Subject: Steering servo for next season's cars

Hello,

We supply steering parts to a large maker of ready-built 1/8 and 1/10 radio-controlled cars. They settle the specification with us once a year. For next season they want one brushless digital servo that serves both cars, with every fitting around it unchanged. Please plan for 20,000 a year.

It must give 3.3 N m at stall and turn 60 degrees in 0.11 s at 7.4 V, with 60 degrees of travel each way. It should hold 0.9 N m through a five-minute heat in still air at 25 °C. Free play at the arm may be 2 degrees at most. Owners turn the wheels by hand with the power off, and that must do no harm. The mass limit is 70 g with the lead.

The servo hangs by its ears on two posts 41 mm apart, with four M3 screws on 49.5 by 10 mm. The posts are bolted to the chassis afterwards. Below their top faces there is 21 mm across the car, and the chassis plate lies 30 mm down. A body brace passes 20 mm above the same faces. One post has a window 10 mm wide and 10 mm high at its foot for the lead.

Owners already have arms for the usual 25-tooth shaft, 5.9 mm across with an M3 screw, so keep that. Include an arm with link holes at 12, 15, 18 and 21 mm. The receiver gives 6 to 7.4 V and pulses of 3 to 5 V through a three-pin plug at 2.54 mm.

The cars run outdoors in dust; the servo need not be waterproof. Our repair desk must be able to open it with a screwdriver and change gears.

The maker has lathes, mills, presses, gear hobs from module 0.3 up, plastic and rubber moulding and assembly benches. Its suppliers cover castings, sintered parts, extrusions, sheet work, heat treatment, coatings, electronics, motors and bearings.

Regards,
Steering products

## Design

**What the link does to the shaft**

At the outer link hole, 3.3 N m is 3.3 / 0.021 = 157 N, and the 0.9 N m that must last is 43 N. The pull acts above the case, so it bends the shaft as well as turning it. Sixty degrees in 0.11 s is 545 degrees a second, or 91 rpm.

A three-phase motor 17 mm across and 17.5 mm long gives 21 mN m at stall and 20,500 rpm. A reduction of 225 brings that to 91 rpm. With 70% of the torque getting through, the arm has 0.021 × 225 × 0.7 = 3.3 N m. Nothing is left over, so the train must run in grease.

**225:1 between two posts**

Three stages would be simpler. The last one is held to 3:1 by the width of the case, so the other two would need 8.7:1 each. A 10-tooth pinion of module 0.3, the finest hob here, then wants a wheel 26 mm across in a 21 mm space. Four stages fit: 10:51, 12:49, 10:36 and 9:27.

With an axis for each gear in one line, the centres alone take 38 mm, and the motor and output wheel add 17 mm. I therefore fold the train onto three axes. Gears 1 and 3 share a centre pin. Gear 2 turns above the motor, on the motor's own axis.

Gear 2 would normally sit above the hood that covers the motor pinion. I make it a cup that drops over the hood, so its teeth run beside the hood. A flat wheel would sit 2.5 mm higher. Only 1.6 mm is left under the body brace, and sinking the case instead would leave 0.2 mm over the chassis plate.

**Teeth that see 407 N**

The last wheel has a pitch radius of 8.1 mm, so stall puts 3.3 / 0.0081 = 407 N on its teeth. The last two stages get 25-degree teeth, and the output wheel is 5.3 mm wide. I estimate 460 MPa in the third wheel's roots and 440 MPa in the output wheel's, against a yield of 503 MPa for 7075-T6. The first is too close for an estimate: if stall tests strain the third wheel, it must be steel, 2 g heavier.

The wheels are hard-anodised 7075. In steel, their 2.2 cm³ would add about 11 g, more than the 10 g in hand. The pinions see more contacts per tooth: the slow two are 42CrMo4, the first is phosphor bronze because it spins fast on its pin, and the motor's is brass. Each compound gear is a pinion whose own teeth key into its wheel, so the press fit only has to hold it in place.

**An output shaft on two bearings**

The upper bearing is 6 × 10 × 3 in the cover. The lower is 8 × 12 × 2.5 and sits inside the output gear, on a column of the gear deck. Their middles are 11 mm apart. The tooth force is 449 N along its line of action and acts 3.2 mm above the lower bearing; the link acts 6.1 mm above the upper one.

With the link pulling the worst way, the upper bearing carries 157 × 17.15 / 11.05 + 449 × 3.2 / 11.05 = 374 N. The lower one carries 449 × 7.85 / 11.05 + 157 × 6.1 / 11.05 = 406 N. Their static ratings are 218 and 274 N. Both are within rating at 0.9 N m, with about 100 and 110 N, but not at a worst-way stall. Boss and wheel have no room for larger ones.

The shaft is weakest at the neck below the spline, 5.2 mm across with the M3 thread inside. Torsion there is 3,300 × 2.6 / 64 = 134 MPa. With the link's bending, 157 × 4.3 × 2.6 / 32 = 55 MPa, it makes 239 MPa, of 503 at yield. The neck's sharp corners need a radius against fatigue.

**One moulding that sets the centres**

A tight mesh binds and a loose one adds play, so the lower seats of all three axes are in one piece, the gear deck. The cover repeats the upper seats. Both hold the others within a 0.12 mm position zone from the centre pin. The pins are plain ground steel, 2.17 mm across, and sit in brass bushes, except for the side pin's foot, which is pressed into the hood. The centre pin slips into both its bushes and may turn in them; pressed into the deck's, it would lock gear 1 in.

**Getting 4 W out of the motor**

Holding 0.9 N m takes 1.9 A, and the windings then give off 45 × (1.9 / 6.5)² ≈ 4 W. A fully moulded case would be simpler, but 4 W through 1.7 mm of glass-filled nylon costs some 38 K. The middle of the case is therefore aluminium, with a cradle bored to 17.1 mm round the can. The 0.05 mm air gap over 590 mm² costs about 13 K.

The middle case has one section from end to end, so it is sawn from an extrusion, and only its ends, cradle and lead notch are machined. The covers, deck and arm carry ears, seats and hollows, and 20,000 a year pays for moulds, so they are PA6-GF30. That asks for draft and even walls, 1.2 mm in the top cover.

**Stops, sensor and wiring**

A potentiometer under the deck keys straight into the output gear, so gear play does not enter its reading. Its slit shaft end is 0.08 mm thicker than the slot and springs in it. It reads 220 degrees. A lug on the output gear meets shoulders in the cover at 90 degrees each way, before the sensor runs out. The controller commands only 60.

One board lies under the motor and is soldered to its pins, which saves eight wires. A small switch lifts the 3 to 5 V pulses to the controller's 5 V. The current is held to 7 A and falls back to 1.9 A after 2 s of stall. The lead leaves through a rubber strain relief trapped in the lower seam.

**Building and opening it**

Potentiometer and motor are screwed to the deck, which drops into the middle case. Spacer and board go on from below. Gear 1 slides in between the motor's pinion and the side pin's boss, and the centre pin drops through it onto the edge of the motor's cradle. Gear 2, the output gear and gear 3 follow in that order, because gear 3's wheel overhangs the output gear. Four M2 × 30 screws from below clamp the whole stack.

**Against the brief**

The new winding, with its currents, the fuse and the other changes asked for above and below are not in the model that follows yet, and all hold up its release.

- Stall torque, 3.3 N m: motor and train give it on paper with no margin, but the bearings are then over their static rating. If stall tests dent them, bronze bushes must replace them, at up to 374 / (6 × 3) = 21 MPa, and the new winding make good their friction.
- Speed, 0.11 s: missed by the time to start and stop, as the motor's 20,500 rpm leaves no margin: 60 / 545 = 0.11 s. It needs a winding with fewer turns, and the controller's 7 A and 1.9 A must rise with it to keep the torque; how far is to be worked out and tested.
- Travel, 60 degrees each way: met, as the stops stand at 90.
- 0.9 N m for five minutes: to be tested. 4 W for 300 s into motor and case alone (17.5 J/K) is a 69 K rise, to 94 °C, with the board's own heat on top. The controller cuts the current to stay under 95 °C. At that limit the aluminium, 13 K cooler at most, is at 82 °C or more and burns a finger at a touch, so the label carries a hot-surface warning, as the instructions must. If the cut comes within the five minutes, heat-conducting paste must fill the gap round the can.
- Free play, 2 degrees: close; to be tested. With the centres 0.1 mm wide the last mesh gives 0.9 degree, the third 0.3 and the others 0.1, and the arm's socket can add 0.5. The centre pin's 0.01 mm in the deck's bush adds 0.07 at most, at the output wheel's radius of 8.1 mm, which makes 1.9 in all. The closer seats asked for below lower it.
- Turning by hand: the stops come before the sensor's end, but they see about 105 MPa at 3.3 N m, of some 110 that the nylon bears. The lug must be longer and the shoulders thicker; to be tested.
- Mass: met, 60 g of 70.
- Space: met. The body is 40.5 × 20.5 mm, in 41 × 21, and reaches 27.3 mm below the posts' faces, of 30, and 18.4 mm above, of 20. The lead's flange, 7.2 mm wide with its top 9.1 mm above the chassis plate, clears the window of 10 × 10 mm.
- Screws, shaft, arm holes, supply and plug: met, with 4.4 mm holes on 49.5 × 10 mm, 25 teeth at 5.9 mm and M3, links at 12, 15, 18 and 21 mm, 6 to 7.4 V, and 2.54 mm.
- Dust: seams are rebated and the arm's foot dips into the boss, but there are no seals; to be tested.
- Repair: met for gears 1, 2, 3 and the output gear. Gear 1 comes last: the centre pin lifts out, and the 0.8 mm wheel slides out through the 1 mm between the motor's pinion and the side pin's boss. The pinion is 1.9 mm long for this; at 2.2 mm it would leave only 0.7. Missed for the motor's pinion, which is pressed on. Question to the buyer: may the motor's pinion be changed with motor, board, sensor and lead, which are soldered together, as one spare?
- 20,000 a year: the processes suit it; not costed.

The main weak spots show at stall. The upper bearing has a static safety of only 218 / 374 = 0.6, and the aluminium flanks will bed in. A steel output gear, 7 g heavier, is the first change if they wear. At the tight end of the tolerances the last mesh has no play left and may bind, so the first mouldings must be measured and the moulds corrected until the seats keep to a zone of 0.07 mm. The 7 A peak also passes plug contacts good for about 3 A lasting, and there is no fuse. If a switch shorts, the lead can burn, so the board needs a fuse that passes the new winding's peak for 2 s; its rating has to be worked out, and the winding must make good the little stall torque it costs.

design.py (build123d, millimetres) builds the pieces and their assembly, and ends with product, the parts list, where each made piece names the folder of its shop programs. Its other words: bodies: what moves as one, the first standing still; joins: how the copies of a body hold; joints: a tree, each at 0 in the pose drawn; flexible: thin and springy; couples: gears, screws, belts and cables; cables: drawn only; order: each copy with the way it comes from, and how far; show: about six seconds of the product at work; stands: false if it is held, hung or bolted down; mounted: what a wall, door or bench holds; part_of: the larger machine; in_place: wound, tied or threaded where it sits; yearly: how many are made in a year; spec: the ratings, loads, sizes and flows of such a product; drives: what moves each axis; tools: tool points with their payload; tolerances: datums, sizes and fits that matter, by piece. Part 1 of 2:

FILE: design.py
"""Standard-size brushless digital RC servo: 3.3 N m at stall, 0.11 s for 60 degrees at 7.4 V."""

import functools
import math
from collections import namedtuple

from build123d import *


# Case. Its pieces share one origin, the middle of the base; a name that ends in _Z is a level above it.
CASE_L, CASE_W, CASE_R = 40.5, 20.5, 2
LOW_SEAM_Z, HIGH_SEAM_Z = 4.3, 24.3
DRAFT, ROOF_DRAFT, INNER_DRAFT, NOTCH_DRAFT = 1, 2, 0.5, 3
CASE_WALL, CASE_LIP, INSIDE_R = 1.6, 0.8, 0.4
LOW_REBATE, HIGH_REBATE, REBATE_PLAY = 0.9, 3, 0.05
SCREW_PITCH = (35, 15)  # the four case screws
CHANNEL_D, SCREW_HOLE_D = 3.8, 2.2
CRADLE_D, CRADLE_WALL, CRADLE_END_X, PROFILE_R = 17.1, 1.4, 14.6, 0.4
REBATE_L, REBATE_W = CASE_L - 2 * CASE_LIP, CASE_W - 2 * CASE_LIP
BAY_L, BAY_W = CASE_L - 2 * CASE_WALL, CASE_W - 2 * CASE_WALL

# Gear train from the motor on, 225:1 in all. Teeth, bores and pins run in synthetic gear grease, 0.3 g: dry, the train falls short of its stall torque.
# A stage is its module, the teeth and shifts of pinion and wheel, the pressure angle, what the wheel's teeth are thinned by, and the wheel's outside.
Stage = namedtuple("Stage", "module pinion wheel pinion_shift wheel_shift angle thinner outside")
STAGE_1 = Stage(0.3, 10, 51, 0.4, -0.4, 20, 0.06, 15.66)  # 12:60 of module 0.25 is finer than the finest hob
STAGE_2 = Stage(0.3, 12, 49, 0.4, -0.4, 20, 0.06, 15.06)
STAGE_3 = Stage(0.4, 10, 36, 0.2, -0.32, 25, 0.04, 14.8)  # at stall 460 MPa in the wheel's root fillets, of the 503 at which 7075-T6 yields
STAGE_4 = Stage(0.6, 9, 27, 0.25, -0.25, 25, 0.04, 16.9)  # likewise 440 MPa
PINION_THINNER = 0.02  # anodising takes back 0.025 of each mesh's backlash; under 1 degree is left at the horn
OUTPUT_X = -10.1
CENTRE_X = OUTPUT_X + STAGE_4.module * (STAGE_4.pinion + STAGE_4.wheel) / 2
MOTOR_X = CENTRE_X + STAGE_1.module * (STAGE_1.pinion + STAGE_1.wheel) / 2
PIN_D, CENTRE_PIN_L, SIDE_PIN_L, PIN_LEAD = 2.17, 15, 10, 0.2  # plain ground pins; the centre one bends with 1000 MPa at stall
STEEL_BORE, BRONZE_BORE = 2.21, 2.23  # the gears run on the pins with 0.03 or more after their wheels are pressed on
Bush = namedtuple("Bush", "flange body length bore")
DECK_BUSH, COVER_BUSH = Bush(7, 5, 1.4, 2.18), Bush(6.4, 3.6, 1.6, 2.18)  # the pins slip into them, so that gear 1 comes out
FLANGE_L, BUSH_PROUD, KNURL_BITE, BUSH_PRESS, COVER_BUSH_LEAD = 0.6, 0.1, 0.07, 0.03, 0.15  # the flange's knurl bites into the moulding
EDGE, PROUD = 0.1, 0.1  # broken edges; a stub stands out of its wheel as the thrust face
STUB_PRESS, FLANK_PRESS = 0.03, 0.01  # a light press, as the stub's teeth carry the torque
WHEEL_1_T, WHEEL_2_T, WHEEL_3_T, OUTPUT_T = 0.8, 1.5, 2.9, 5.3
PINION_1_L, PINION_1_NOSE, PINION_2_L, PINION_3_L = 2.95, 0.25, 5.8, 8.65
STUB_1_D, STUB_2_D, STUB_3_D, NOSE_D = 3.9, 4.3, 5.8, 3
DRUM_D, DRUM_BORE, DRUM_H, DRUM_TOP = 10, 7.8, 6.25, 1.5
MOTOR_PINION_L, MOTOR_SHAFT_D, MOTOR_KNURL_D = 1.9, 1.5, 1.58  # gear 1 slides out over the motor's pinion

# Levels of the gear box
DECK_Z = HIGH_SEAM_Z - HIGH_REBATE
FLOOR_Z, REGISTER_Z = 22.7, 25.3
RIM_Z = HIGH_SEAM_Z + 0.05  # the top cover bears on the deck, just clear of the case's lip
MOTOR_PINION_Z, WHEEL_2_Z, OUTPUT_Z = 22.4, 23.95, 25.8
GEAR_1_Z = FLOOR_Z + BUSH_PROUD
PINION_3_Z = GEAR_1_Z + PINION_1_L
PINION_2_Z = WHEEL_2_Z + DRUM_H - DRUM_TOP - PROUD
WHEEL_3_Z = PINION_3_Z + PINION_3_L - PROUD - WHEEL_3_T
END_PLAY, PIN_ROOM, SEAT_POSITION = 0.2, 0.15, 0.12
TOP_BUSH_Z = PINION_3_Z + PINION_3_L + END_PLAY
CENTRE_PIN_Z, SIDE_PIN_Z = DECK_Z, 26.05  # the centre pin stands on the edge of the motor's cradle

# Output shaft
# The bearings are the largest that boss and wheel take, with static ratings of 218 and 274 N. At the rated torque, with the link pulling
# the worst way, they carry 103 and 111 N; at stall 375 and 405 N, a static safety of 0.6, as in other servos of this size.
UPPER_BEARING, LOWER_BEARING = (6, 10, 3), (8, 12, 2.5)  # MR106ZZ and MR128: bore, outside, width
UPPER_BEARING_Z, LOWER_BEARING_Z = 34.8, 24
UPPER_SEAT_D, UPPER_POCKET_D = UPPER_BEARING[0] - 0.01, UPPER_BEARING[1] - 0.05  # the upper one is pressed into the cover and slides onto the shaft
LOWER_SEAT_D = LOWER_BEARING[1] - 0.01  # the lower one is pressed into the gear and slides onto the deck's column
SKIRT_D, RELIEF_D, RELIEF_H, SHANK_D = 14, 11, 0.2, 6.5
SPLINE_TEETH, SPLINE_D, SPLINE_ROOT_D, SPLINE_LAND = 25, 5.9, 5.3, 0.1  # the 25T servo spline: V serrations, 0.64 wide at the mouth
UNDERCUT_D, SPLINE_Z, SHAFT_TOP_Z = 5.2, 39.1, 42.9
THREAD_D, THREAD_DEPTH, TAP_DRILL_D, TAP_DRILL_DEPTH = 3, 6, 2.5, 7.2  # M3
SLOT_L, SLOT_W, SLOT_TOP_Z = 4.4, 2, 29
LUG_W, LUG_R, LUG_BLEND, LUG_TOP_Z = 3, 7, 2.2, 34.4  # the stop, which meets its shoulders at 90 degrees each way
TRAVEL = 60  # each way, as commanded

# Top cover
COVER_WALL, ROOF_Z, ROOF_EDGE, CREASE_R = 1.2, 36, 0.5, 0.8
EAR_Z, EAR_T, EAR_SPAN, EAR_W, EAR_R = 27.3, 2.4, 54, 18.5, 1
MOUNT_PITCH, MOUNT_D, MOUNT_SLOT = (49.5, 10), 4.4, 2.1  # the standard-size servo's hole pattern
RIB_W, RIB_L, RIB_H = 1.7, 3, 2.2
BEVEL_L, BEVEL_Z = 2.3, 33.2
LEDGE_Z, LEDGE_TOP_X, LEDGE_X = 34.2, 14.8, 16.4
PAD_X, PAD_L, PAD_W, PAD_Z, PAD_SLOPE, BRIDGE_W = 7.4, 12.8, 18.2, 37.2, 12, 5
LABEL_L, LABEL_W, LABEL_R, LABEL_T, LABEL_SINK, LABEL_MARGIN = 10.2, 15.6, 1.2, 0.2, 0.3, 0.15
BOSS_D, CONE_TOP_D, CONE_Z, COLLAR_D, BOSS_Z = 15.4, 11.1, 38.8, 10.5, 39.8
EAR_BLEND, PAD_EDGE = 0.6, 0.25
NOTCH_W, NOTCH_R, NOTCH_Z = 2.8, 5.9, 36.3  # on each diagonal
SHAFT_HOLE_D, BEARING_RELIEF_D, HUB_WELL_D, HUB_WELL_Z = 6.4, 8.8, 8.9, 39
BEARING_PLAY, BUSH_BOSS_D, INNER_RIB, CORNER_R, TIP_ROOM = 0.15, 8.4, 0.9, 1.85, 0.2
PILOT_D, PILOT_DEPTH = 1.7, 7.9
ROOM_L, ROOM_W = CASE_L - 2 * COVER_WALL, CASE_W - 2 * COVER_WALL
SHOULDER_Y, SHOULDER_Z, SHOULDER_L, SHOULDER_WALL = 4.5, 31.45, 5.6, 2

# Gear deck
RIM_T, RIM_GAP_L, SPIGOT_D, SPIGOT_L = 0.85, 19, 3.65, 2.6
HOOD_D, HOOD_BORE, HOOD_ROOF_Z, HOOD_TOP_Z, HOOD_CUT, HOOD_SHUT, HOOD_BOSS_D, PIN_PRESS = 7.2, 5.55, 25.3, 26.4, 1.15, 3, 5.15, 0.02
COLUMN_D, COLUMN_BORE, PLINTH_D, WHEEL_ROOM = 9, 3.3, 12.6, 0.2  # at stall the column's root carries 75 MPa, of about 110
DECK_RIB, DECK_RIB_PITCH, DECK_RIB_Z = 1.4, 4, 23.7
GATE_POCKET_W, GATE_POCKET_H, GATE_POCKET_SINK = 4, 1.2, 0.4
MOTOR_SCREW_PITCH, MOTOR_SCREW_Z, MOTOR_HOLE_D, MOTOR_HEAD_ROOM = 11, 22.3, 1.8, 3.5
POT_SCREW_PITCH, POT_POST_D, POT_POST_H, POT_PILOT_D, POT_PILOT_DEPTH = 13.2, 3.4, 3.5, 1.4, 3.9
RING_WALL, RING_H, RING_PLAY = 1.4, 3.2, 0.06

# Bottom cover but for its outside
BASE_T, BASE_EDGE, LIP_H, WELL_D, WELL_H, POST_D, POST_H, PILLAR_D = 1.1, 0.4, 0.7, 3.7, 1.35, 5.4, 2.35, 4
FOAM_L, FOAM_W, FOAM_R, FOAM_T = 28, 15, 2, 0.9  # squeezed by the parts under the board, which it steadies

# Horn; its origin is on the axis, under its hub
HORN_Z, HORN_ANGLE = 39.4, -75.5
ARM_LIFT, ARM_T, HUB_H = 1.9, 2.2, 2.2
HUB_D, HUB_INSET, HUB_SLOPE, HUB_REACH, HUB_FOOT_D = 13.6, 0.35, 12, 7.2, 8.6
TIP_R, TIP_AT, FIRST_HOLE, HOLE_PITCH, HOLES, HOLE_D = 4.1, 20.4, 12, 3, 4, 1.3
REACH = FIRST_HOLE + (HOLES - 1) * HOLE_PITCH
RECESS_D, RECESS_FLOOR_D, HORN_WEB, HORN_HOLE_D, SOCKET_PLAY = 8.7, 6.6, 0.85, 3.2, 0.015

# Lead and strain relief
LEAD_Z, CORE_D = 3.3, 1.5
LEAD_GRIP, SNOUT_SQUEEZE = 0.2, 0.3  # the passage is lower than the lead, and the notches than the snout
SNOUT_L, SNOUT_W, SNOUT_H, SNOUT_R = 4.8, 5.8, 3.1, 1
LEAD_NOTCH_H = SNOUT_H - SNOUT_SQUEEZE
FLANGE_T, FLANGE_W, FLANGE_H, FLANGE_R = 1.2, 7.2, 6.2, 1
INNER_FLANGE_T, INNER_FLANGE_H = 0.9, 4
PLUG_L, PLUG_W, PLUG_T, PLUG_PITCH = 13.8, 7.9, 2.7, 2.54  # JR servo plug
PLUG_AT, PLUG_HEADING, PLUG_RISE, PLUG_ROLL = (-40.2, -26.9, 7.6), 150, 16, 13  # it lies on the coiled lead
TIE_AT, TIE_HEADING, TIE_ROLL, TIE_W, TIE_T = (-29.3, -28.1, 3.5), -29, 18, 3.4, 0.12

# Motor, potentiometer and board
MOTOR_D, MOTOR_L, MOTOR_BOSS_D, MOTOR_BOSS_H, MAGNET_D, MAGNET_L = 17, 17.5, 5.5, 0.9, 8, 11
PHASE_PINS = [(4.6, y) for y in (4.2, 0, -4.2)]  # from the motor's axis
HALL_PINS = [(-7.3, 1.4 * k) for k in (2, 1, 0, -1, -2)]
POT_D, POT_H, POT_LUG_T, POT_SHAFT_D, POT_FLAT_Z = 9.4, 4.5, 0.8, 3, 26.4
BLADE_GRIP, BLADE_SLIT, BLADE_SLIT_Z = 0.08, 0.5, 25  # the shaft's slit end is thicker than the slot, and springs in it
POT_TAGS = [(3.2, 2.2 * k) for k in (1, 0, -1)]  # from the output axis
BOARD_T, BOARD_FROM, BOARD_TO, BOARD_W, BOARD_NOTCH_D = 0.8, -14.6, 18.1, 16.6, 4.8
SPACER_T, SPACER_FROM, SPACER_TO, SPACER_R = 0.5, -9, 8.3, 1  # from the motor's axis
BOARD_Z = DECK_Z - MOTOR_L - SPACER_T - BOARD_T
LEAD_PADS = [(-13.1, 2.2 * k) for k in (1, 0, -1)]  # signal, plus, minus
POT_PADS = [(-1.6, 1.8 * k) for k in (1, 0, -1)]  # 5 V, wiper, ground
POWER_HOLE_D, SIGNAL_HOLE_D = 1, 0.6

LOW = (Align.CENTER, Align.CENTER, Align.MIN)
HIGH = (Align.CENTER, Align.CENTER, Align.MAX)
CORNERS = [(i * SCREW_PITCH[0] / 2, j * SCREW_PITCH[1] / 2) for i in (-1, 1) for j in (-1, 1)]
MOTOR_SCREWS = [(MOTOR_X, j * MOTOR_SCREW_PITCH / 2) for j in (-1, 1)]
POT_SCREWS = [(OUTPUT_X, j * POT_SCREW_PITCH / 2) for j in (-1, 1)]


def up(z):
    return Plane.XY.offset(z)


def down(z):
    return Plane((0, 0, z), x_dir=(1, 0, 0), z_dir=(0, 0, -1))


def polar(radius, degrees):
    return (radius * math.cos(math.radians(degrees)), radius * math.sin(math.radians(degrees)))


def gear_outline(module, teeth, shift, angle, thinner, turn=0.0):
    """Involute teeth, one of them on +X before the turn. They run a little past their tips, which the blank sets."""
    pitch, alpha = module * teeth / 2, math.radians(angle)
    base, root, tip = pitch * math.cos(alpha), pitch + module * (shift - 1.25), pitch + module * (shift + 1.03)
    thick = module * (math.pi / 2 + 2 * shift * math.tan(alpha)) - thinner

    def half(r):
        roll = math.acos(min(base / r, 1))
        return math.degrees(thick / (2 * pitch) + math.tan(alpha) - alpha - math.tan(roll) + roll)

    foot = base if base > root + EDGE else root
    flank, step, edges = (foot, (foot + tip) / 2, tip), 360 / teeth, []
    for k in range(teeth):
        mid = turn + k * step
        for side in (-1, 1):
            edges.append(Edge.make_three_point_arc(*(polar(r, mid + side * half(r)) for r in flank)))
            if foot > root:
                edges.append(Edge.make_line(*(polar(r, mid + side * half(r)) for r in (root, foot))))
        edges += [Edge.make_line(polar(tip, mid - half(tip)), polar(tip, mid + half(tip))),
                  Edge.make_line(polar(root, mid + half(root)), polar(root, mid + step - half(root)))]
    return Face(Wire(edges))


def pinion_outline(stage, thinner=PINION_THINNER):
    return gear_outline(stage.module, stage.pinion, stage.pinion_shift, stage.angle, thinner)


def wheel_outline(stage):
    """A wheel has a gap on +X."""
    return gear_outline(stage.module, stage.wheel, stage.wheel_shift, stage.angle, stage.thinner, turn=180 / stage.wheel)


def stub_outline(stage, diameter):
    """The hole for a pinion's teeth, turned down to that diameter: they key it into its wheel, tight at tips and flanks."""
    with BuildSketch() as stub:
        add(pinion_outline(stage, PINION_THINNER + FLANK_PRESS))
        Circle((diameter - STUB_PRESS) / 2, mode=Mode.INTERSECT)
    return stub.sketch


def spline_corners(turn=0.0, play=0.0):
    """The 25T spline, with a groove on +X before the turn: four corners to each groove."""
    crest, root, step = SPLINE_D / 2 + play, SPLINE_ROOT_D / 2 + play, 360 / SPLINE_TEETH
    mouth, floor = (step - math.degrees(SPLINE_LAND / crest)) / 2, math.degrees(SPLINE_LAND / root) / 2
    return [polar(r, turn + k * step + a) for k in range(SPLINE_TEETH) for r, a in ((crest, -mouth), (root, -floor), (root, floor), (crest, mouth))]


def spline_outline(turn=0.0, play=0.0):
    return Face(Wire.make_polygon(spline_corners(turn, play)))


def corner_blocks(radius):
    """A block in each corner of the case, rounded about the screw."""
    with BuildSketch() as blocks:
        with Locations([(x + math.copysign(2 * radius, x), y + math.copysign(2 * radius, y)) for x, y in CORNERS]):
            RectangleRounded(6 * radius, 6 * radius, radius)
    return blocks.sketch


def roof_line(inset):
    """What the bevel and the ledge take off the top cover, seen from the side; inset moves both inward."""
    end, top = CASE_L / 2 + 1, PAD_Z
    slope = (ROOF_Z - BEVEL_Z) / BEVEL_L
    left = -CASE_L / 2 + inset * math.hypot(1, 1 / slope)
    with BuildSketch() as line:
        Polygon((left - 1, BEVEL_Z - slope), (left + (top - BEVEL_Z) / slope, top), (left - 1, top), align=None)
        Polygon((LEDGE_X - inset / 2, LEDGE_Z - inset), (end, LEDGE_Z - inset), (end, top), (LEDGE_TOP_X - inset / 2, top),
                (LEDGE_TOP_X - inset / 2, ROOF_Z - inset), align=None)
    return line.sketch


def stop_shoulders():
    """Two cored blocks under the roof, which the output gear's lug meets flat; gear 3 and the upper bearing pass between them."""
    height, middle = ROOF_Z - SHOULDER_Z, OUTPUT_X + (LUG_W + SHOULDER_L) / 2
    lean = height * math.tan(math.radians(INNER_DRAFT))
    with BuildPart() as shoulders:
        for inset, draft, mode in ((0, -INNER_DRAFT, Mode.ADD), (SHOULDER_WALL, INNER_DRAFT, Mode.SUBTRACT)):
            with BuildSketch(up(SHOULDER_Z)):
                with Locations((middle + lean, SHOULDER_Y + 1.2 * inset)):
                    RectangleRounded(SHOULDER_L - 2 * inset, CASE_W / 2, INSIDE_R, align=(Align.CENTER, Align.MIN))
            extrude(amount=height, taper=draft, mode=mode)
        for x, diameter in ((CENTRE_X, STAGE_3.outside), (OUTPUT_X, UPPER_BEARING[1])):
            with Locations((x, 0, SHOULDER_Z)):
                Cone(diameter / 2 + TIP_ROOM + lean, diameter / 2 + TIP_ROOM, height, align=LOW, mode=Mode.SUBTRACT)
        mirror(about=Plane.XZ)
    return shoulders.part


def bush_seat(bush):
    """The stepped hole for a bush whose flange's face lies on z = 0, with its body above."""
    flange, body = bush.flange - KNURL_BITE, bush.body - BUSH_PRESS
    return turned([(0, 0), (flange, 0), (flange, FLANGE_L), (body, FLANGE_L), (body, bush.length), (0, bush.length)])


@functools.cache
def cover_room():
    """The inside of the top cover."""
    ceiling = ROOF_Z - COVER_WALL
    with BuildPart() as room:
        with BuildSketch(up(RIM_Z)):
            Rectangle(ROOM_L, ROOM_W)
            add(corner_blocks(CORNER_R), mode=Mode.SUBTRACT)
        extrude(amount=ceiling - RIM_Z, taper=INNER_DRAFT)
        with BuildSketch(Plane.XZ):
            add(roof_line(COVER_WALL))
        extrude(amount=CASE_W, both=True, mode=Mode.SUBTRACT)
        fillet(room.edges().filter_by(lambda e: abs(e.center().Y) > ROOM_W / 2 - 0.2 and e.center().Z > ceiling - 0.01), INSIDE_R)
        with Locations((OUTPUT_X, 0, RIM_Z)):  # the corner blocks give way to the output wheel
            Cone(STAGE_4.outside / 2 + TIP_ROOM + 0.07, STAGE_4.outside / 2 + TIP_ROOM, SHOULDER_Z - RIM_Z, align=LOW)
        with BuildSketch(up(ceiling)):  # the label pad is cored out
            with Locations((PAD_X + 0.5, 0)):
                RectangleRounded(PAD_L - 4, PAD_W - 3, 0.8)
        extrude(amount=PAD_Z - LABEL_SINK - ROOF_Z, taper=PAD_SLOPE)
        with BuildSketch(up(TOP_BUSH_Z + BUSH_PROUD)):  # bosses for the bushes, tied to each other and to the walls
            with Locations((CENTRE_X, 0), (MOTOR_X, 0)):
                Circle(BUSH_BOSS_D / 2)
                Rectangle(INNER_RIB, CASE_W)
            with Locations(((CENTRE_X + MOTOR_X) / 2, 0)):
                Rectangle(MOTOR_X - CENTRE_X, COVER_BUSH.body)
        extrude(amount=PAD_Z - TOP_BUSH_Z, mode=Mode.SUBTRACT)
        add(stop_shoulders(), mode=Mode.SUBTRACT)
        with Locations([(x, 0, TOP_BUSH_Z) for x in (CENTRE_X, MOTOR_X)]):
            add(bush_seat(COVER_BUSH))
        with Locations((CENTRE_X, 0, TOP_BUSH_Z)):  # the centre pin's tip
            Cylinder(PIN_D / 2 + EDGE, CENTRE_PIN_Z + CENTRE_PIN_L + PIN_ROOM - TOP_BUSH_Z, align=LOW)
        shoulder = UPPER_BEARING_Z + UPPER_BEARING[2] + BEARING_PLAY
        with Locations((OUTPUT_X, 0, ceiling)):
            Cylinder(UPPER_POCKET_D / 2, shoulder - ceiling, align=LOW)
            Cone(UPPER_POCKET_D / 2 + 0.2, UPPER_POCKET_D / 2, 0.3, align=LOW)
            Cylinder(BEARING_RELIEF_D / 2, shoulder + RELIEF_H - ceiling, align=LOW)
            Cylinder(SHAFT_HOLE_D / 2, HUB_WELL_Z - ceiling, align=LOW)
        with Locations([(x, y, RIM_Z) for x, y in CORNERS]):
            Cylinder(PILOT_D / 2, PILOT_DEPTH, align=LOW)
            Cone(SCREW_HOLE_D / 2, PILOT_D / 2, 0.4, align=LOW)
    return room.part


def ear_blend(side):
    """The cove between an ear's top and the end wall."""
    wall, top = CASE_L / 2 - (EAR_T + EAR_BLEND) * math.tan(math.radians(ROOF_DRAFT)), EAR_Z + EAR_T
    with BuildPart() as blend:
        with BuildSketch(Plane.XZ):
            with Locations((side * wall, top)):
                Rectangle(2 * EAR_BLEND, 2 * EAR_BLEND)
            with Locations((side * (wall + EAR_BLEND), top + EAR_BLEND)):
                Circle(EAR_BLEND, mode=Mode.SUBTRACT)
        extrude(amount=CASE_W / 2 - CASE_R, both=True)
    return blend.part


@functools.cache
def make_top_cover():
    ear_top = EAR_Z + EAR_T
    with BuildPart() as cover:
        for plane, height, draft in ((up(EAR_Z), ROOF_Z - EAR_Z, ROOF_DRAFT), (down(EAR_Z), EAR_Z - RIM_Z, DRAFT)):
            with BuildSketch(plane):
                RectangleRounded(CASE_L, CASE_W, CASE_R)
            extrude(amount=height, taper=draft)
        with BuildSketch(Plane.XZ):
            add(roof_line(0))
        extrude(amount=CASE_W, both=True, mode=Mode.SUBTRACT)
        creases = cover.edges().filter_by(Axis.Y).filter_by(lambda e: e.center().Z > LEDGE_Z - 0.1 and e.center().X < LEDGE_X + 0.1)
        fillet(creases, CREASE_R)
        rim = cover.edges().filter_by(lambda e: e.bounding_box().min.Z > BEVEL_Z - 0.1 and (abs(e.center().Y) > 1 or abs(e.center().X) > CASE_L / 2 - 1))
        fillet(rim, ROOF_EDGE)
        with BuildSketch(up(EAR_Z)):  # mounting ears
            RectangleRounded(EAR_SPAN, EAR_W, EAR_R)
        extrude(amount=EAR_T, taper=DRAFT)
        for side in (-1, 1):
            add(ear_blend(side))
        with BuildSketch(up(EAR_Z)):
            with GridLocations(*MOUNT_PITCH, 2, 2):
                Circle(MOUNT_D / 2)
            with GridLocations(EAR_SPAN, MOUNT_PITCH[1], 2, 2):
                Rectangle(MOUNT_D, MOUNT_SLOT)
        extrude(amount=EAR_T, mode=Mode.SUBTRACT)
        with BuildSketch(Plane.XZ):  # a rib on each ear
            Polygon((-CASE_L / 2 - RIB_L, ear_top), (CASE_L / 2 + RIB_L, ear_top), (CASE_L / 2 - 0.2, ear_top + RIB_H), (0.2 - CASE_L / 2, ear_top + RIB_H), align=None)
        extrude(amount=RIB_W / 2, both=True)
        with BuildSketch(up(ROOF_Z)):  # label pad, and the bridge over the centre shaft
            with Locations((PAD_X, 0)):
                RectangleRounded(PAD_L, PAD_W, 0.6)
        extrude(amount=PAD_Z - ROOF_Z, taper=PAD_SLOPE)
        with BuildSketch(up(ROOF_Z)):
            with Locations((CENTRE_X - 1, 0)):
                Rectangle(PAD_L - BRIDGE_W, BRIDGE_W)
        extrude(amount=PAD_Z - ROOF_Z, taper=PAD_SLOPE)
        fillet(cover.edges().group_by(Axis.Z)[-1], PAD_EDGE)
        with BuildSketch(up(PAD_Z)):
            with Locations((PAD_X, 0)):
                RectangleRounded(LABEL_L + 2 * LABEL_MARGIN, LABEL_W + 2 * LABEL_MARGIN, 0.4)
        extrude(amount=-LABEL_SINK, mode=Mode.SUBTRACT)
        with Locations((OUTPUT_X, 0, ROOF_Z)):  # output boss
            Cone(BOSS_D / 2, CONE_TOP_D / 2, CONE_Z - ROOF_Z, align=LOW)
        with Locations((OUTPUT_X, 0, CONE_Z)):  # its collar
            Cylinder(COLLAR_D / 2, BOSS_Z - CONE_Z, align=LOW)
        with BuildSketch(up(NOTCH_Z)):
            with Locations((OUTPUT_X, 0)):
                with PolarLocations(NOTCH_R + NOTCH_W * 0.75, 4, start_angle=45):
                    SlotOverall(NOTCH_W * 1.5, NOTCH_W)
        extrude(amount=BOSS_Z - NOTCH_Z, taper=-DRAFT, mode=Mode.SUBTRACT)
        with Locations((OUTPUT_X, 0, HUB_WELL_Z)):
            Cylinder(HUB_WELL_D / 2, BOSS_Z - HUB_WELL_Z, align=LOW, mode=Mode.SUBTRACT)
        add(cover_room(), mode=Mode.SUBTRACT)
    return cover.part


def case_profile(cradle_d):
    """A length of the extrusion: electronics bay, motor cradle and four screw channels."""
    with BuildPart() as profile:
        with BuildSketch(up(LOW_SEAM_Z)):
            RectangleRounded(CASE_L, CASE_W, CASE_R)
            Rectangle(BAY_L, BAY_W, mode=Mode.SUBTRACT)
            with Locations((MOTOR_X, 0)):
                Circle(CRADLE_D / 2 + CRADLE_WALL)
                Rectangle(CRADLE_END_X - MOTOR_X, BAY_W, align=(Align.MIN, Align.CENTER))
                Circle(cradle_d / 2, mode=Mode.SUBTRACT)
            with Locations((CRADLE_END_X, 0)):
                Rectangle(BAY_L / 2 - CRADLE_END_X, BAY_W, align=(Align.MIN, Align.CENTER), mode=Mode.SUBTRACT)
            with Locations(CORNERS):
                Circle(CHANNEL_D / 2, mode=Mode.SUBTRACT)
        extrude(amount=HIGH_SEAM_Z - LOW_SEAM_Z)
        corners = profile.edges().filter_by(Axis.Z).filter_by(lambda e: 1 < abs(e.center().Y) < BAY_W / 2 + 0.01 and abs(e.center().X) < BAY_L / 2 + 0.01)
        fillet(corners, PROFILE_R)
    return profile.part


def make_middle_case():
    with BuildPart() as case:
        add(case_profile(CRADLE_D))
        for plane, depth in ((up(LOW_SEAM_Z), LOW_REBATE), (down(HIGH_SEAM_Z), HIGH_REBATE)):
            with BuildSketch(plane):
                RectangleRounded(REBATE_L, REBATE_W, CASE_R)
            extrude(amount=depth, mode=Mode.SUBTRACT)
        with Locations((-CASE_L / 2, 0, LEAD_Z)):  # notch for the strain relief
            Box(2 * CASE_WALL + 1, SNOUT_W, LEAD_NOTCH_H, mode=Mode.SUBTRACT)
    return case.part


def lead_notch(reach=CASE_WALL + 0.5):
    """The bottom cover's notch for the strain relief."""
    low, lean = LEAD_Z - LEAD_NOTCH_H / 2, SNOUT_H * math.tan(math.radians(NOTCH_DRAFT))
    with BuildPart() as notch:
        with BuildSketch(Plane.YZ.offset(-BAY_L / 2 + 0.5)):
            Polygon((-SNOUT_W / 2, low), (SNOUT_W / 2, low), (SNOUT_W / 2 + lean, low + SNOUT_H), (-SNOUT_W / 2 - lean, low + SNOUT_H), align=None)
        extrude(amount=-reach - 0.5)
    return notch.part


def make_bottom_cover():
    with BuildPart() as cover:
        with BuildSketch(down(LOW_SEAM_Z)):
            RectangleRounded(CASE_L, CASE_W, CASE_R)
        extrude(amount=LOW_SEAM_Z, taper=DRAFT)
        fillet(cover.edges().group_by(Axis.Z)[0], BASE_EDGE)
        with BuildSketch(up(LOW_SEAM_Z)):  # lip
            RectangleRounded(REBATE_L - 2 * REBATE_PLAY, REBATE_W - 2 * REBATE_PLAY, CASE_R)
        extrude(amount=LIP_H, taper=3 * DRAFT)
        with BuildSketch(down(LOW_SEAM_Z + LIP_H)):
            Rectangle(BAY_L, BAY_W)
            add(corner_blocks(PILLAR_D / 2), mode=Mode.SUBTRACT)
        extrude(amount=LOW_SEAM_Z + LIP_H - BASE_T, taper=DRAFT, mode=Mode.SUBTRACT)
        fillet(cover.edges().filter_by_position(Axis.Z, BASE_T - 0.01, BASE_T + 0.01), INSIDE_R)
        with Locations([(x, y, BASE_T) for x, y in CORNERS]):  # shoulders over the screws' heads
            Cone(POST_D / 2, POST_D / 2 - 0.03, POST_H - BASE_T, align=LOW)
        with Locations(CORNERS):
            Cylinder(WELL_D / 2, WELL_H, align=LOW, mode=Mode.SUBTRACT)
            Cylinder(SCREW_HOLE_D / 2, LOW_SEAM_Z + LIP_H, align=LOW, mode=Mode.SUBTRACT)
        add(lead_notch(), mode=Mode.SUBTRACT)
    return cover.part


def hood_core():
    """The room of the motor's boss and pinion under the hood."""
    rise = HOOD_ROOF_Z - DECK_Z - MOTOR_BOSS_H
    with BuildPart() as core:
        with Locations((MOTOR_X, 0, DECK_Z + MOTOR_BOSS_H)):
            Cylinder(HOOD_BORE / 2, MOTOR_BOSS_H, align=HIGH)
            Cone(HOOD_BORE / 2, HOOD_BORE / 2 - rise * math.tan(math.radians(HOOD_SHUT)), rise, align=LOW)
    return core.part


def gate_pocket():
    """A recess in the deck's end, in which the gate's stump clears the case."""
    with BuildPart() as pocket:
        with Locations((REBATE_PLAY - REBATE_L / 2, 0, DECK_Z)):
            Box(2 * GATE_POCKET_SINK, GATE_POCKET_W, GATE_POCKET_H, align=LOW)
    return pocket.part


@functools.cache
def make_gear_deck():
    rim_l, rim_w = ROOM_L - 2 * REBATE_PLAY, ROOM_W - 2 * REBATE_PLAY
    wheel_edge, ring = CENTRE_X - STAGE_1.outside / 2 - WHEEL_ROOM, (POT_D + RING_PLAY) / 2
    with BuildPart() as deck:
        with BuildSketch(up(DECK_Z)):
            RectangleRounded(REBATE_L - 2 * REBATE_PLAY, REBATE_W - 2 * REBATE_PLAY, CASE_R)
        extrude(amount=RIM_Z - DECK_Z, taper=INNER_DRAFT)
        with BuildSketch(up(RIM_Z)):  # register that centres the top cover; gear 1 slides in through its gap
            Rectangle(rim_l, rim_w)
            add(corner_blocks(CORNER_R + 0.6), mode=Mode.SUBTRACT)
            Rectangle(RIM_GAP_L, CASE_W, mode=Mode.SUBTRACT)
        extrude(amount=REGISTER_Z - RIM_Z, taper=2 * DRAFT)
        with BuildSketch(down(REGISTER_Z)):
            Rectangle(rim_l - 2 * RIM_T, rim_w - 2 * RIM_T)
            add(corner_blocks(PILLAR_D / 2), mode=Mode.SUBTRACT)
        extrude(amount=REGISTER_Z - FLOOR_Z, taper=DRAFT, mode=Mode.SUBTRACT)
        with BuildSketch(up(FLOOR_Z)):  # column under the lower bearing
            with Locations((OUTPUT_X, 0)):
                Circle(COLUMN_D / 2)
        extrude(amount=LOWER_BEARING_Z - FLOOR_Z, taper=INNER_DRAFT)
        with BuildSketch(up(FLOOR_Z)):  # its plinth and ribs
            with Locations((OUTPUT_X, 0)):
                Circle(PLINTH_D / 2)
                with GridLocations(DECK_RIB_PITCH, 0, 2, 1):
                    Rectangle(DECK_RIB, rim_w - RIM_T)
                Rectangle(rim_l / 2 + OUTPUT_X - RIM_T / 2, DECK_RIB_PITCH + DECK_RIB, align=(Align.MAX, Align.CENTER))  # this one leads the melt from the gate
        extrude(amount=DECK_RIB_Z - FLOOR_Z)
        add(gate_pocket(), mode=Mode.SUBTRACT)
        with Locations((OUTPUT_X, 0, LOWER_BEARING_Z)):
            Cylinder(LOWER_BEARING[0] / 2, LOWER_BEARING[2] - EDGE, align=LOW)
        chamfer(deck.edges().group_by(Axis.Z)[-1], 0.3)
        with Locations((wheel_edge, 0, FLOOR_Z)):  # a flat for gear 1 to pass, on the side that the teeth push the bearing away from
            Box(COLUMN_D, PLINTH_D, SLOT_TOP_Z - FLOOR_Z, align=(Align.MIN, Align.CENTER, Align.MIN), mode=Mode.SUBTRACT)
        with BuildSketch(up(FLOOR_Z)):  # hood over the motor pinion, open toward gear 1
            with Locations((MOTOR_X, 0)):
                Circle(HOOD_D / 2)
            with Locations((MOTOR_X - HOOD_CUT, 0)):
                Rectangle(HOOD_D, HOOD_D, align=(Align.MAX, Align.CENTER), mode=Mode.SUBTRACT)
        extrude(amount=HOOD_TOP_Z - FLOOR_Z, taper=INNER_DRAFT)
        with Locations((MOTOR_X, 0, HOOD_ROOF_Z)):  # the boss of the side pin, on whose top gear 2 rests
            Cone(HOOD_BOSS_D / 2, HOOD_BOSS_D / 2 - 0.035, PINION_2_Z - HOOD_ROOF_Z, align=LOW)
        add(hood_core(), mode=Mode.SUBTRACT)
        with Locations((MOTOR_X, 0, PINION_2_Z)):
            Cylinder((PIN_D - PIN_PRESS) / 2, PINION_2_Z - SIDE_PIN_Z, align=HIGH, mode=Mode.SUBTRACT)
            Cone((PIN_D - PIN_PRESS) / 2, PIN_D / 2 + PIN_LEAD, 0.3, align=HIGH, mode=Mode.SUBTRACT)
        with Locations(Location((CENTRE_X, 0, GEAR_1_Z), (180, 0, 0))):
            add(bush_seat(DECK_BUSH), mode=Mode.SUBTRACT)
            Cylinder((DECK_BUSH.body - BUSH_PRESS) / 2, GEAR_1_Z - DECK_Z, align=LOW, mode=Mode.SUBTRACT)
        with Locations([(x, y, DECK_Z) for x, y in CORNERS]):  # spigots that enter the screw channels
            Cone(SPIGOT_D / 2 - 0.025, SPIGOT_D / 2, SPIGOT_L, align=HIGH)
        with Locations([(x, y, RIM_Z) for x, y in CORNERS]):
            Cylinder(SCREW_HOLE_D / 2, RIM_Z, align=HIGH, mode=Mode.SUBTRACT)
        with Locations([(x, y, FLOOR_Z) for x, y in MOTOR_SCREWS]):
            Cylinder(MOTOR_HEAD_ROOM / 2, FLOOR_Z - MOTOR_SCREW_Z, align=HIGH, mode=Mode.SUBTRACT)
            Cylinder(MOTOR_HOLE_D / 2, FLOOR_Z - DECK_Z, align=HIGH, mode=Mode.SUBTRACT)
        with Locations([(x, y, DECK_Z) for x, y in POT_SCREWS]):
            Cone(POT_POST_D / 2, POT_POST_D / 2 + 0.05, POT_POST_H, align=HIGH)
        with Locations((OUTPUT_X, 0, DECK_Z)):  # a ring centres the potentiometer, and stiffens the floor under the column
            Cone(ring + RING_WALL - 0.05, ring + RING_WALL, RING_H, align=HIGH)
            Cone(ring + 0.03, ring, RING_H, align=HIGH, mode=Mode.SUBTRACT)
            Cylinder(COLUMN_BORE / 2, SLOT_TOP_Z - DECK_Z, align=LOW, mode=Mode.SUBTRACT)
        with Locations([(x, y, DECK_Z - POT_POST_H) for x, y in POT_SCREWS]):
            Cylinder(POT_PILOT_D / 2, POT_PILOT_DEPTH, align=LOW, mode=Mode.SUBTRACT)
    return deck.part


def turned(profile):
    """A blank from its half section, given as (diameter, height)."""
    with BuildPart() as blank:
        with BuildSketch(Plane.XZ):
            Polygon(*[(d / 2, z) for d, z in profile], align=None)
        revolve(axis=Axis.Z)
    return blank.part


def bored(outside, bore, lead=EDGE):
    """The half section of a blank with that outside, listed from z = 0 up, and a through bore with a lead-in at each end."""
    length = outside[-1][1]
    return [*outside, (bore + 2 * lead, length), (bore, length - lead), (bore, lead), (bore + 2 * lead, 0)]


def gaps(outline, low, high):
    """What the hob takes away round those teeth."""
    with BuildPart() as cut:
        with BuildSketch(up(low)):
            Circle(CASE_W / 2)
            add(outline, mode=Mode.SUBTRACT)
        extrude(amount=high - low)
    return cut.part


def pinion_tip(stage):
    return stage.module * (stage.pinion + 2 + 2 * stage.pinion_shift)


def disc(diameter, length, edge=EDGE):
    return [(diameter - 2 * edge, 0), (diameter, edge), (diameter, length - edge), (diameter - 2 * edge, length)]


def stubbed(stub_d, stub_l, tip, length):
    return [(stub_d - 2 * EDGE, 0), (stub_d, EDGE), (stub_d, stub_l), (tip, stub_l), (tip, length - EDGE), (tip - 2 * EDGE, length)]


def flanged(bush):
    return [(bush.flange - 2 * EDGE, 0), (bush.flange, EDGE), (bush.flange, FLANGE_L), (bush.body, FLANGE_L), (bush.body, bush.length - EDGE), (bush.body - 2 * EDGE, bush.length)]


def solid(outside):
    """The half section of a blank with that outside and no bore."""
    return [(0, outside[0][1]), *outside, (0, outside[-1][1])]


# The outsides of the turned blanks. A pinion stands on its stub, which is pressed into its wheel.
MOTOR_PINION_BLANK = disc(pinion_tip(STAGE_1), MOTOR_PINION_L)
FIRST_PINION_BLANK = [*stubbed(STUB_1_D, PROUD + WHEEL_1_T, pinion_tip(STAGE_2), PINION_1_L - PINION_1_NOSE), (NOSE_D, PINION_1_L - PINION_1_NOSE), (NOSE_D, PINION_1_L)]
SECOND_PINION_BLANK = stubbed(STUB_2_D, PROUD + DRUM_TOP, pinion_tip(STAGE_3), PINION_2_L)
THIRD_PINION_BLANK = stubbed(STUB_3_D, PROUD + WHEEL_3_T, pinion_tip(STAGE_4), PINION_3_L)
FIRST_WHEEL_BLANK = disc(STAGE_1.outside, WHEEL_1_T)
SECOND_WHEEL_BLANK = [*disc(STAGE_2.outside, WHEEL_2_T), (DRUM_D, WHEEL_2_T), *disc(DRUM_D, DRUM_H, 2 * EDGE)[2:]]
THIRD_WHEEL_BLANK = disc(STAGE_3.outside, WHEEL_3_T)
WHEEL_TOP_Z, SEAT_TOP_Z = OUTPUT_Z + OUTPUT_T, UPPER_BEARING_Z + UPPER_BEARING[2]
OUTPUT_BLANK = [(SKIRT_D, LOWER_BEARING_Z), (SKIRT_D, OUTPUT_Z), *[(d, OUTPUT_Z + z) for d, z in disc(STAGE_4.outside, OUTPUT_T)],
                (SHANK_D, WHEEL_TOP_Z), (SHANK_D, UPPER_BEARING_Z), (UPPER_SEAT_D, UPPER_BEARING_Z), (UPPER_SEAT_D, SEAT_TOP_Z), (UPPER_SEAT_D - 0.6, SEAT_TOP_Z + 0.3),
                (UNDERCUT_D, SEAT_TOP_Z + 0.3), (UNDERCUT_D, SPLINE_Z), (SPLINE_D, SPLINE_Z), (SPLINE_D, SHAFT_TOP_Z - 0.3), (SPLINE_D - 0.6, SHAFT_TOP_Z)]


def pinion(stage, blank, bore):
    with BuildPart() as part:
        add(turned(bored(blank, bore)))
        add(gaps(pinion_outline(stage), 0, blank[-1][1]), mode=Mode.SUBTRACT)
    return part.part


def wheel(stage, blank, next_stage, stub_d):
    with BuildPart() as part:
        add(turned(solid(blank)))
        add(gaps(wheel_outline(stage), 0, blank[-1][1]), mode=Mode.SUBTRACT)
        extrude(stub_outline(next_stage, stub_d), amount=blank[-1][1], dir=(0, 0, 1), mode=Mode.SUBTRACT)
    return part.part


def make_motor_pinion():
    return pinion(STAGE_1, MOTOR_PINION_BLANK, MOTOR_SHAFT_D)


def make_first_pinion():
    return pinion(STAGE_2, FIRST_PINION_BLANK, BRONZE_BORE)


def make_second_pinion():
    return pinion(STAGE_3, SECOND_PINION_BLANK, STEEL_BORE)


def make_third_pinion():
    return pinion(STAGE_4, THIRD_PINION_BLANK, STEEL_BORE)


def make_first_wheel():
    return wheel(STAGE_1, FIRST_WHEEL_BLANK, STAGE_2, STUB_1_D)


def make_second_wheel():  # a cup that sits over the hood
    with BuildPart() as cup:
        add(wheel(STAGE_2, SECOND_WHEEL_BLANK, STAGE_3, STUB_2_D))
        Cylinder(DRUM_BORE / 2, DRUM_H - DRUM_TOP, align=LOW, mode=Mode.SUBTRACT)
    return cup.part


def make_third_wheel():
    return wheel(STAGE_3, THIRD_WHEEL_BLANK, STAGE_4, STUB_3_D)


def stop_lug():
    """A web from the shank out to the rim, on the side away from gear 3."""
    with BuildSketch() as lug:
        Circle(SHANK_D / 2)
        Rectangle(2 * LUG_R, LUG_W, align=(Align.MAX, Align.CENTER))
        fillet(lug.vertices().filter_by_position(Axis.X, -SHANK_D / 2, 0), LUG_BLEND)
        Circle(LUG_R, mode=Mode.INTERSECT)
    return lug.sketch


def make_output_gear():  # on its own axis, at its level in the case
    pocket_z = LOWER_BEARING_Z + LOWER_BEARING[2]
    with BuildPart() as gear:
        add(turned(solid(OUTPUT_BLANK)))
        add(gaps(wheel_outline(STAGE_4), OUTPUT_Z, WHEEL_TOP_Z), mode=Mode.SUBTRACT)
        extrude(up(WHEEL_TOP_Z) * stop_lug(), amount=LUG_TOP_Z - WHEEL_TOP_Z)
        add(gaps(spline_outline(), SPLINE_Z, SHAFT_TOP_Z), mode=Mode.SUBTRACT)
        with Locations((0, 0, LOWER_BEARING_Z)):  # seat of the lower bearing, relieved over its inner ring
            Cylinder(LOWER_SEAT_D / 2, LOWER_BEARING[2], align=LOW, mode=Mode.SUBTRACT)
            Cone(LOWER_SEAT_D / 2 + 0.3, LOWER_SEAT_D / 2, 0.3, align=LOW, mode=Mode.SUBTRACT)
            Cylinder(RELIEF_D / 2, LOWER_BEARING[2] + RELIEF_H, align=LOW, mode=Mode.SUBTRACT)
        with BuildSketch(up(pocket_z)):  # slot for the potentiometer's shaft
            SlotOverall(SLOT_L, SLOT_W)
        extrude(amount=SLOT_TOP_Z - pocket_z, mode=Mode.SUBTRACT)
        with Locations((0, 0, SHAFT_TOP_Z)):
            Cylinder(THREAD_D / 2, THREAD_DEPTH, align=HIGH, mode=Mode.SUBTRACT)
            Cylinder(TAP_DRILL_D / 2, TAP_DRILL_DEPTH, align=HIGH, mode=Mode.SUBTRACT)
            Cone(THREAD_D / 2, THREAD_D / 2 + 0.2, 0.2, align=HIGH, mode=Mode.SUBTRACT)
    return gear.part


def make_deck_bush():  # its knurl is drawn at the crests
    return turned(bored(flanged(DECK_BUSH), DECK_BUSH.bore))


def make_cover_bush():  # its knurl is drawn at the crests
    return turned(bored(flanged(COVER_BUSH), COVER_BUSH.bore, COVER_BUSH_LEAD))


def make_centre_pin():  # the axle of gears 1 and 3
    return turned(solid(disc(PIN_D, CENTRE_PIN_L, PIN_LEAD)))


def make_side_pin():  # the axle of gear 2
    return turned(solid(disc(PIN_D, SIDE_PIN_L, PIN_LEAD)))


@functools.cache
def make_horn():
    arm_top = ARM_LIFT + ARM_T
    top, floor = arm_top + HUB_H, SHAFT_TOP_Z - HORN_Z + HORN_WEB
    with BuildPart() as horn:
        with BuildSketch(up(ARM_LIFT)):
            add(pear(HUB_D / 2, TIP_R, TIP_AT))
        extrude(amount=ARM_T, taper=2 * DRAFT)
        fillet(horn.edges().group_by(Axis.Z)[-1], 0.3)
        with BuildSketch(up(arm_top)):  # raised hub
            add(pear(HUB_D / 2 - HUB_INSET, TIP_R - 4 * HUB_INSET, TIP_AT))
            with Locations((HUB_REACH, 0)):
                Rectangle(2 * TIP_AT, HUB_D, align=(Align.MIN, Align.CENTER), mode=Mode.SUBTRACT)
        extrude(amount=HUB_H, taper=HUB_SLOPE)
        fillet(horn.edges().group_by(Axis.Z)[-1], 0.3)
        Cone(HUB_FOOT_D / 2, HUB_FOOT_D / 2 + EDGE, ARM_LIFT, align=LOW)
        fillet(horn.edges().filter_by(GeomType.CIRCLE).filter_by_position(Axis.Z, ARM_LIFT - 0.01, ARM_LIFT + 0.01).sort_by(SortBy.RADIUS)[1], INSIDE_R)
        with Locations((0, 0, floor)):
            Cone(RECESS_FLOOR_D / 2, RECESS_D / 2, top - floor, align=LOW, mode=Mode.SUBTRACT)
        extrude(spline_outline(-HORN_ANGLE, SOCKET_PLAY), amount=SHAFT_TOP_Z - HORN_Z, mode=Mode.SUBTRACT)  # 25T socket
        Cone(SPLINE_D / 2 + 0.15, SPLINE_ROOT_D / 2 - EDGE, 0.6, align=LOW, mode=Mode.SUBTRACT)
        Cylinder(HORN_HOLE_D / 2, top, align=LOW, mode=Mode.SUBTRACT)
        with Locations([(FIRST_HOLE + k * HOLE_PITCH, 0, ARM_LIFT) for k in range(HOLES)]):
            Cylinder(HOLE_D / 2, ARM_T, align=LOW, mode=Mode.SUBTRACT)
    return horn.part


def pear(big, small, apart):
    """Two circles on the X axis and their tangents."""
    nx = (big - small) / apart
    ny = math.sqrt(1 - nx * nx)
    with BuildSketch() as outline:
        with BuildLine():
            hub = ThreePointArc((big * nx, big * ny), (-big, 0), (big * nx, -big * ny))
            tip = ThreePointArc((apart + small * nx, -small * ny), (apart + small, 0), (apart + small * nx, small * ny))
            Line(hub @ 1, tip @ 0)
            Line(tip @ 1, hub @ 0)
        make_face()
    return outline.sketch


def lead_passage():
    with BuildSketch() as passage:
        SlotOverall(3 * CORE_D, CORE_D - LEAD_GRIP)
    return passage.sketch

def make_strain_relief():  # its origin lies on the case's end face, in the middle of the lead
    with BuildPart() as relief:
        with BuildSketch(Plane.YZ.offset(-SNOUT_L)):
            RectangleRounded(SNOUT_W, SNOUT_H, SNOUT_R)
        extrude(amount=SNOUT_L + CASE_WALL)
        with BuildSketch(Plane.YZ.offset(-FLANGE_T)):
            RectangleRounded(FLANGE_W, FLANGE_H, FLANGE_R)
        extrude(amount=FLANGE_T)
        with BuildSketch(Plane.YZ.offset(CASE_WALL + 0.05)):
            RectangleRounded(FLANGE_W, INNER_FLANGE_H, 0.6)
        extrude(amount=INNER_FLANGE_T)
        with BuildSketch(Plane.YZ):
            RectangleRounded(SNOUT_W, SNOUT_H, SNOUT_R)
        extrude(amount=CASE_WALL + INNER_FLANGE_T)
        extrude(Plane.YZ * lead_passage(), amount=SNOUT_L, both=True, mode=Mode.SUBTRACT)
    return relief.part


def make_label():
    with BuildPart() as label:
        with BuildSketch():
            RectangleRounded(LABEL_L, LABEL_W, LABEL_R)
        extrude(amount=LABEL_T)
    return label.part


def make_insulating_pad():
    with BuildPart() as pad:
        with BuildSketch():
            RectangleRounded(FOAM_L, FOAM_W, FOAM_R)
        extrude(amount=FOAM_T)
    return pad.part


def spacer_corners():
    """The board spacer's corners, each with its radius: its round end lies between the case screws."""
    return [(x, y * BOARD_W / 2, r) for x, y, r in ((SPACER_FROM, -1, SPACER_R), (SPACER_TO, -1, SPACER_TO - EDGE), (SPACER_TO, 1, SPACER_TO - EDGE), (SPACER_FROM, 1, SPACER_R))]


def make_board_spacer():  # it sets the board off the motor's can, and covers the pads round the pins
    with BuildPart() as spacer:
        with BuildSketch() as sheet:
            Polygon(*[corner[:2] for corner in spacer_corners()], align=None)
            for x, y, r in spacer_corners():
                fillet(sheet.vertices().sort_by_distance((x, y, 0))[0], r)
            for pins, hole in ((PHASE_PINS, POWER_HOLE_D), (HALL_PINS, SIGNAL_HOLE_D)):
                with Locations(pins):
                    Circle(hole / 2, mode=Mode.SUBTRACT)
        extrude(amount=SPACER_T)
    return spacer.part


def board_outline():
    with BuildSketch() as outline:
        with Locations(((BOARD_FROM + BOARD_TO) / 2, 0)):
            Rectangle(BOARD_TO - BOARD_FROM, BOARD_W)
        add(corner_blocks(BOARD_NOTCH_D / 2), mode=Mode.SUBTRACT)
    return outline.sketch


def make_control_board():
    with BuildPart() as board:
        with BuildSketch():
            add(board_outline())
            with Locations(LEAD_PADS + [(MOTOR_X + x, y) for x, y in PHASE_PINS]):
                Circle(POWER_HOLE_D / 2, mode=Mode.SUBTRACT)
            with Locations(POT_PADS + [(MOTOR_X + x, y) for x, y in HALL_PINS]):
                Circle(SIGNAL_HOLE_D / 2, mode=Mode.SUBTRACT)
        extrude(amount=BOARD_T)
    return board.part


# Bought parts


def make_motor_stator():  # its origin is the middle of the front face
    pin_l = SPACER_T + BOARD_T + 0.5
    with BuildPart() as stator:
        Cylinder(MOTOR_D / 2, MOTOR_L, align=HIGH)
        chamfer(stator.edges().filter_by(GeomType.CIRCLE), 0.3)
        Cylinder(MOTOR_BOSS_D / 2, MOTOR_BOSS_H, align=LOW)
        with Locations((0, 0, -MOTOR_L / 2)):
            Cylinder(MAGNET_D / 2 + 0.2, MAGNET_L + 0.4, mode=Mode.SUBTRACT)
        with Locations((0, 0, 0.5 - MOTOR_L)):
            Cylinder(MOTOR_SHAFT_D / 2 + 0.02, MOTOR_L + MOTOR_BOSS_H, align=LOW, mode=Mode.SUBTRACT)
        with GridLocations(0, MOTOR_SCREW_PITCH, 1, 2):
            Cylinder(0.8, 2.6, align=HIGH, mode=Mode.SUBTRACT)
        for pins, hole in ((PHASE_PINS, POWER_HOLE_D), (HALL_PINS, SIGNAL_HOLE_D)):
            with Locations([(x, y, -MOTOR_L) for x, y in pins]):
                Cylinder(hole / 2 - 0.1, pin_l, align=HIGH)
    return stator.part


def make_motor_rotor():
    with BuildPart() as rotor:
        with Locations((0, 0, MOTOR_PINION_Z - DECK_Z)):
            Cylinder(MOTOR_SHAFT_D / 2, MOTOR_L - 1 + MOTOR_PINION_Z - DECK_Z, align=HIGH)
            Cylinder(MOTOR_KNURL_D / 2, MOTOR_PINION_L, align=LOW)  # a straight knurl, drawn at its crests
        chamfer(rotor.edges().group_by(Axis.Z)[-1], 0.2)
        with Locations((0, 0, -MOTOR_L / 2)):
            Cylinder(MAGNET_D / 2, MAGNET_L)
    return rotor.part


def make_potentiometer():  # its origin is the middle of the face toward the deck
    with BuildPart() as pot:
        with Locations((0, 0, -0.2)):
            Cylinder(POT_D / 2, POT_H - 0.2, align=HIGH)
        with BuildSketch(down(-POT_POST_H)):
            SlotCenterToCenter(POT_SCREW_PITCH, POT_POST_D, rotation=90)
            with GridLocations(0, POT_SCREW_PITCH, 1, 2):
                Circle(0.95, mode=Mode.SUBTRACT)
        extrude(amount=POT_LUG_T)
        with Locations([(x, y, -POT_H) for x, y in POT_TAGS]):
            Box(0.3, 1, 1.8, align=HIGH)
        with Locations((0, 0, -1.5)):  # room of the wiper's disc
            Cylinder(POT_D / 2 - 1, 1.1, align=HIGH, mode=Mode.SUBTRACT)
            Cylinder(POT_SHAFT_D / 2 + 0.02, 1.5, align=LOW, mode=Mode.SUBTRACT)
    return pot.part


def make_potentiometer_shaft():
    top = SLOT_TOP_Z - 0.3 - DECK_Z
    with BuildPart() as shaft:
        with Locations((0, 0, -1.55)):
            Cylinder(POT_D / 2 - 1.2, 1, align=HIGH)
            Cylinder(POT_SHAFT_D / 2, top + 1.55, align=LOW)
        with Locations([(0, j * SLOT_W, POT_FLAT_Z - DECK_Z) for j in (-1, 1)]):
            Box(POT_D, SLOT_W - BLADE_GRIP, top, align=LOW, mode=Mode.SUBTRACT)
        chamfer(shaft.edges().group_by(Axis.Z)[-1].filter_by(Axis.X), 0.3)
        with Locations((0, 0, BLADE_SLIT_Z - DECK_Z)):
            Box(POT_D, BLADE_SLIT, top, align=LOW, mode=Mode.SUBTRACT)
    return shaft.part


def bearing_ring(size, outer):
    bore, outside, width = size
    land = (outside - bore) * 0.22
    with BuildPart() as ring:
        with Locations((0, 0, width / 2)):
            Cylinder(outside / 2 if outer else (bore + land) / 2, width)
            Cylinder((outside - land) / 2 if outer else bore / 2, width, mode=Mode.SUBTRACT)
            chamfer(ring.edges().filter_by(GeomType.CIRCLE), 0.05)
            if outer:
                Cylinder((outside - land / 2) / 2, width - 0.4)
                Cylinder((bore + land) / 2 + 0.02, width, mode=Mode.SUBTRACT)
    return ring.part


def make_upper_bearing_inner_ring():
    return bearing_ring(UPPER_BEARING, False)


def make_upper_bearing_outer_ring():
    return bearing_ring(UPPER_BEARING, True)


def make_lower_bearing_inner_ring():
    return bearing_ring(LOWER_BEARING, False)


def make_lower_bearing_outer_ring():
    return bearing_ring(LOWER_BEARING, True)


def pan_screw(d, length, head_d, head_h):
    """A pan head screw with a cross recess."""
    with BuildPart() as screw:
        Cylinder(head_d / 2, head_h, align=LOW)
        fillet(screw.edges().group_by(Axis.Z)[-1], head_h * 0.3)
        Cylinder(d / 2, length, align=HIGH)
        chamfer(screw.edges().group_by(Axis.Z)[0], d * 0.12)
        for plane in (Plane.XZ, Plane.YZ):
            with BuildSketch(plane):
                Polygon((-0.1 * head_d, 0.25 * head_h), (0.1 * head_d, 0.25 * head_h), (0.36 * head_d, head_h), (-0.36 * head_d, head_h), align=None)
            extrude(amount=0.08 * head_d, both=True, mode=Mode.SUBTRACT)
        with Locations((0, 0, 0.25 * head_h)):
            Cone(0.08 * head_d, 0.2 * head_d, 0.75 * head_h, align=LOW, mode=Mode.SUBTRACT)
    return screw.part


def make_case_screw():
    return pan_screw(2, 30, 3.5, 1.3)


def make_motor_screw():  # ISO 7045
    return pan_screw(1.6, 3, 3.2, 1.3)


def make_sensor_screw():
    return pan_screw(1.6, 4, 3.2, 1.2)


def make_horn_screw():
    return pan_screw(THREAD_D, 6, 4.8, 1.7)


def make_plug_housing():  # its origin is the middle of the face where the lead enters; the mouth looks along +X
    with BuildPart() as plug:
        Box(PLUG_L, PLUG_W, PLUG_T, align=(Align.MIN, Align.CENTER, Align.CENTER))
        with BuildSketch(Plane.YZ.offset(PLUG_L)):  # bevelled edges key it
            with Locations([(j * PLUG_W / 2, -PLUG_T / 2) for j in (-1, 1)]):
                Rectangle(0.8, 0.8, rotation=45)
        extrude(amount=-9, mode=Mode.SUBTRACT)
        with Locations([(0, k * PLUG_PITCH, 0) for k in (-1, 0, 1)]):
            Box(2 * (PLUG_L - 0.8), 1.9, 1.7, mode=Mode.SUBTRACT)
            Box(2 * PLUG_L, 1.1, 1.1, mode=Mode.SUBTRACT)
        with Locations([(PLUG_L, k * PLUG_PITCH, 0) for k in (-1, 0, 1)]):
            Box(0.6, 1.7, 1.7, mode=Mode.SUBTRACT)
        with Locations([(9.4, k * PLUG_PITCH, PLUG_T / 2) for k in (-1, 0, 1)]):  # windows at the latches' tips
            Box(1.9, 1.9, 1.2, mode=Mode.SUBTRACT)
        with Locations([(7.3, j * PLUG_PITCH / 2, PLUG_T / 2) for j in (-1, 1)]):  # slits between the latches
            Box(2.8, 0.8, 0.8, mode=Mode.SUBTRACT)
    return plug.part


def make_plug_contact():
    with BuildPart() as contact:
        with Locations((8.6, 0, 0)):  # socket for a square pin of 0.64
            Box(PLUG_L - 9.4, 1.7, 1.7, align=(Align.MIN, Align.CENTER, Align.CENTER))
        with BuildSketch(Plane.YZ.offset(1)):  # crimp barrel
            Circle(0.8)
        extrude(amount=7.6)
        with Locations((9.2, 0, 0.85)):  # the lug that the latch holds
            Box(1.2, 1.5, 0.3, align=LOW)
        with Locations((PLUG_L, 0, 0)):
            Box(10, 0.7, 0.7, mode=Mode.SUBTRACT)
    return contact.part


def make_twist_tie():  # round four passes of the lead, which runs along X
    width, height = 4 * CORE_D + 0.4, 3 * CORE_D + 0.3
    with BuildPart() as tie:
        for grow, band in ((TIE_T, TIE_W), (2 * TIE_T, 0.5)):  # the foil, and the wire in it
            with BuildSketch(Plane.YZ):
                RectangleRounded(width + 2 * grow, height + 2 * grow, CORE_D / 2 + grow)
            extrude(amount=band / 2, both=True)
        with Locations((0.3, width / 2 + 0.6, -0.2)):  # its twisted ends, folded down
            Cylinder(0.7, TIE_W, rotation=(0, 90, 0))
        with BuildSketch(Plane.YZ):
            RectangleRounded(width, height, CORE_D / 2)
        extrude(amount=TIE_W, both=True, mode=Mode.SUBTRACT)
    return tie.part


HORN_PLACE = Location((OUTPUT_X, 0, HORN_Z), (0, 0, HORN_ANGLE))
PLUG_PLACE = Location(PLUG_AT, (0, 0, PLUG_HEADING)) * Rot(0, -PLUG_RISE, 0) * Rot(PLUG_ROLL, 0, 0)

if __name__ == "__main__":
    cover_bush, case_screw, motor_screw, sensor_screw, contact = make_cover_bush(), make_case_screw(), make_motor_screw(), make_sensor_screw(), make_plug_contact()
    assembly = Compound(children=[
        Location((0, 0, 0)) * make_middle_case(),  # Middle case-1
        Location((0, 0, 0)) * make_top_cover(),  # Top cover-1
        Location((0, 0, 0)) * make_bottom_cover(),  # Bottom cover-1
        Location((0, 0, 0)) * make_gear_deck(),  # Gear deck-1
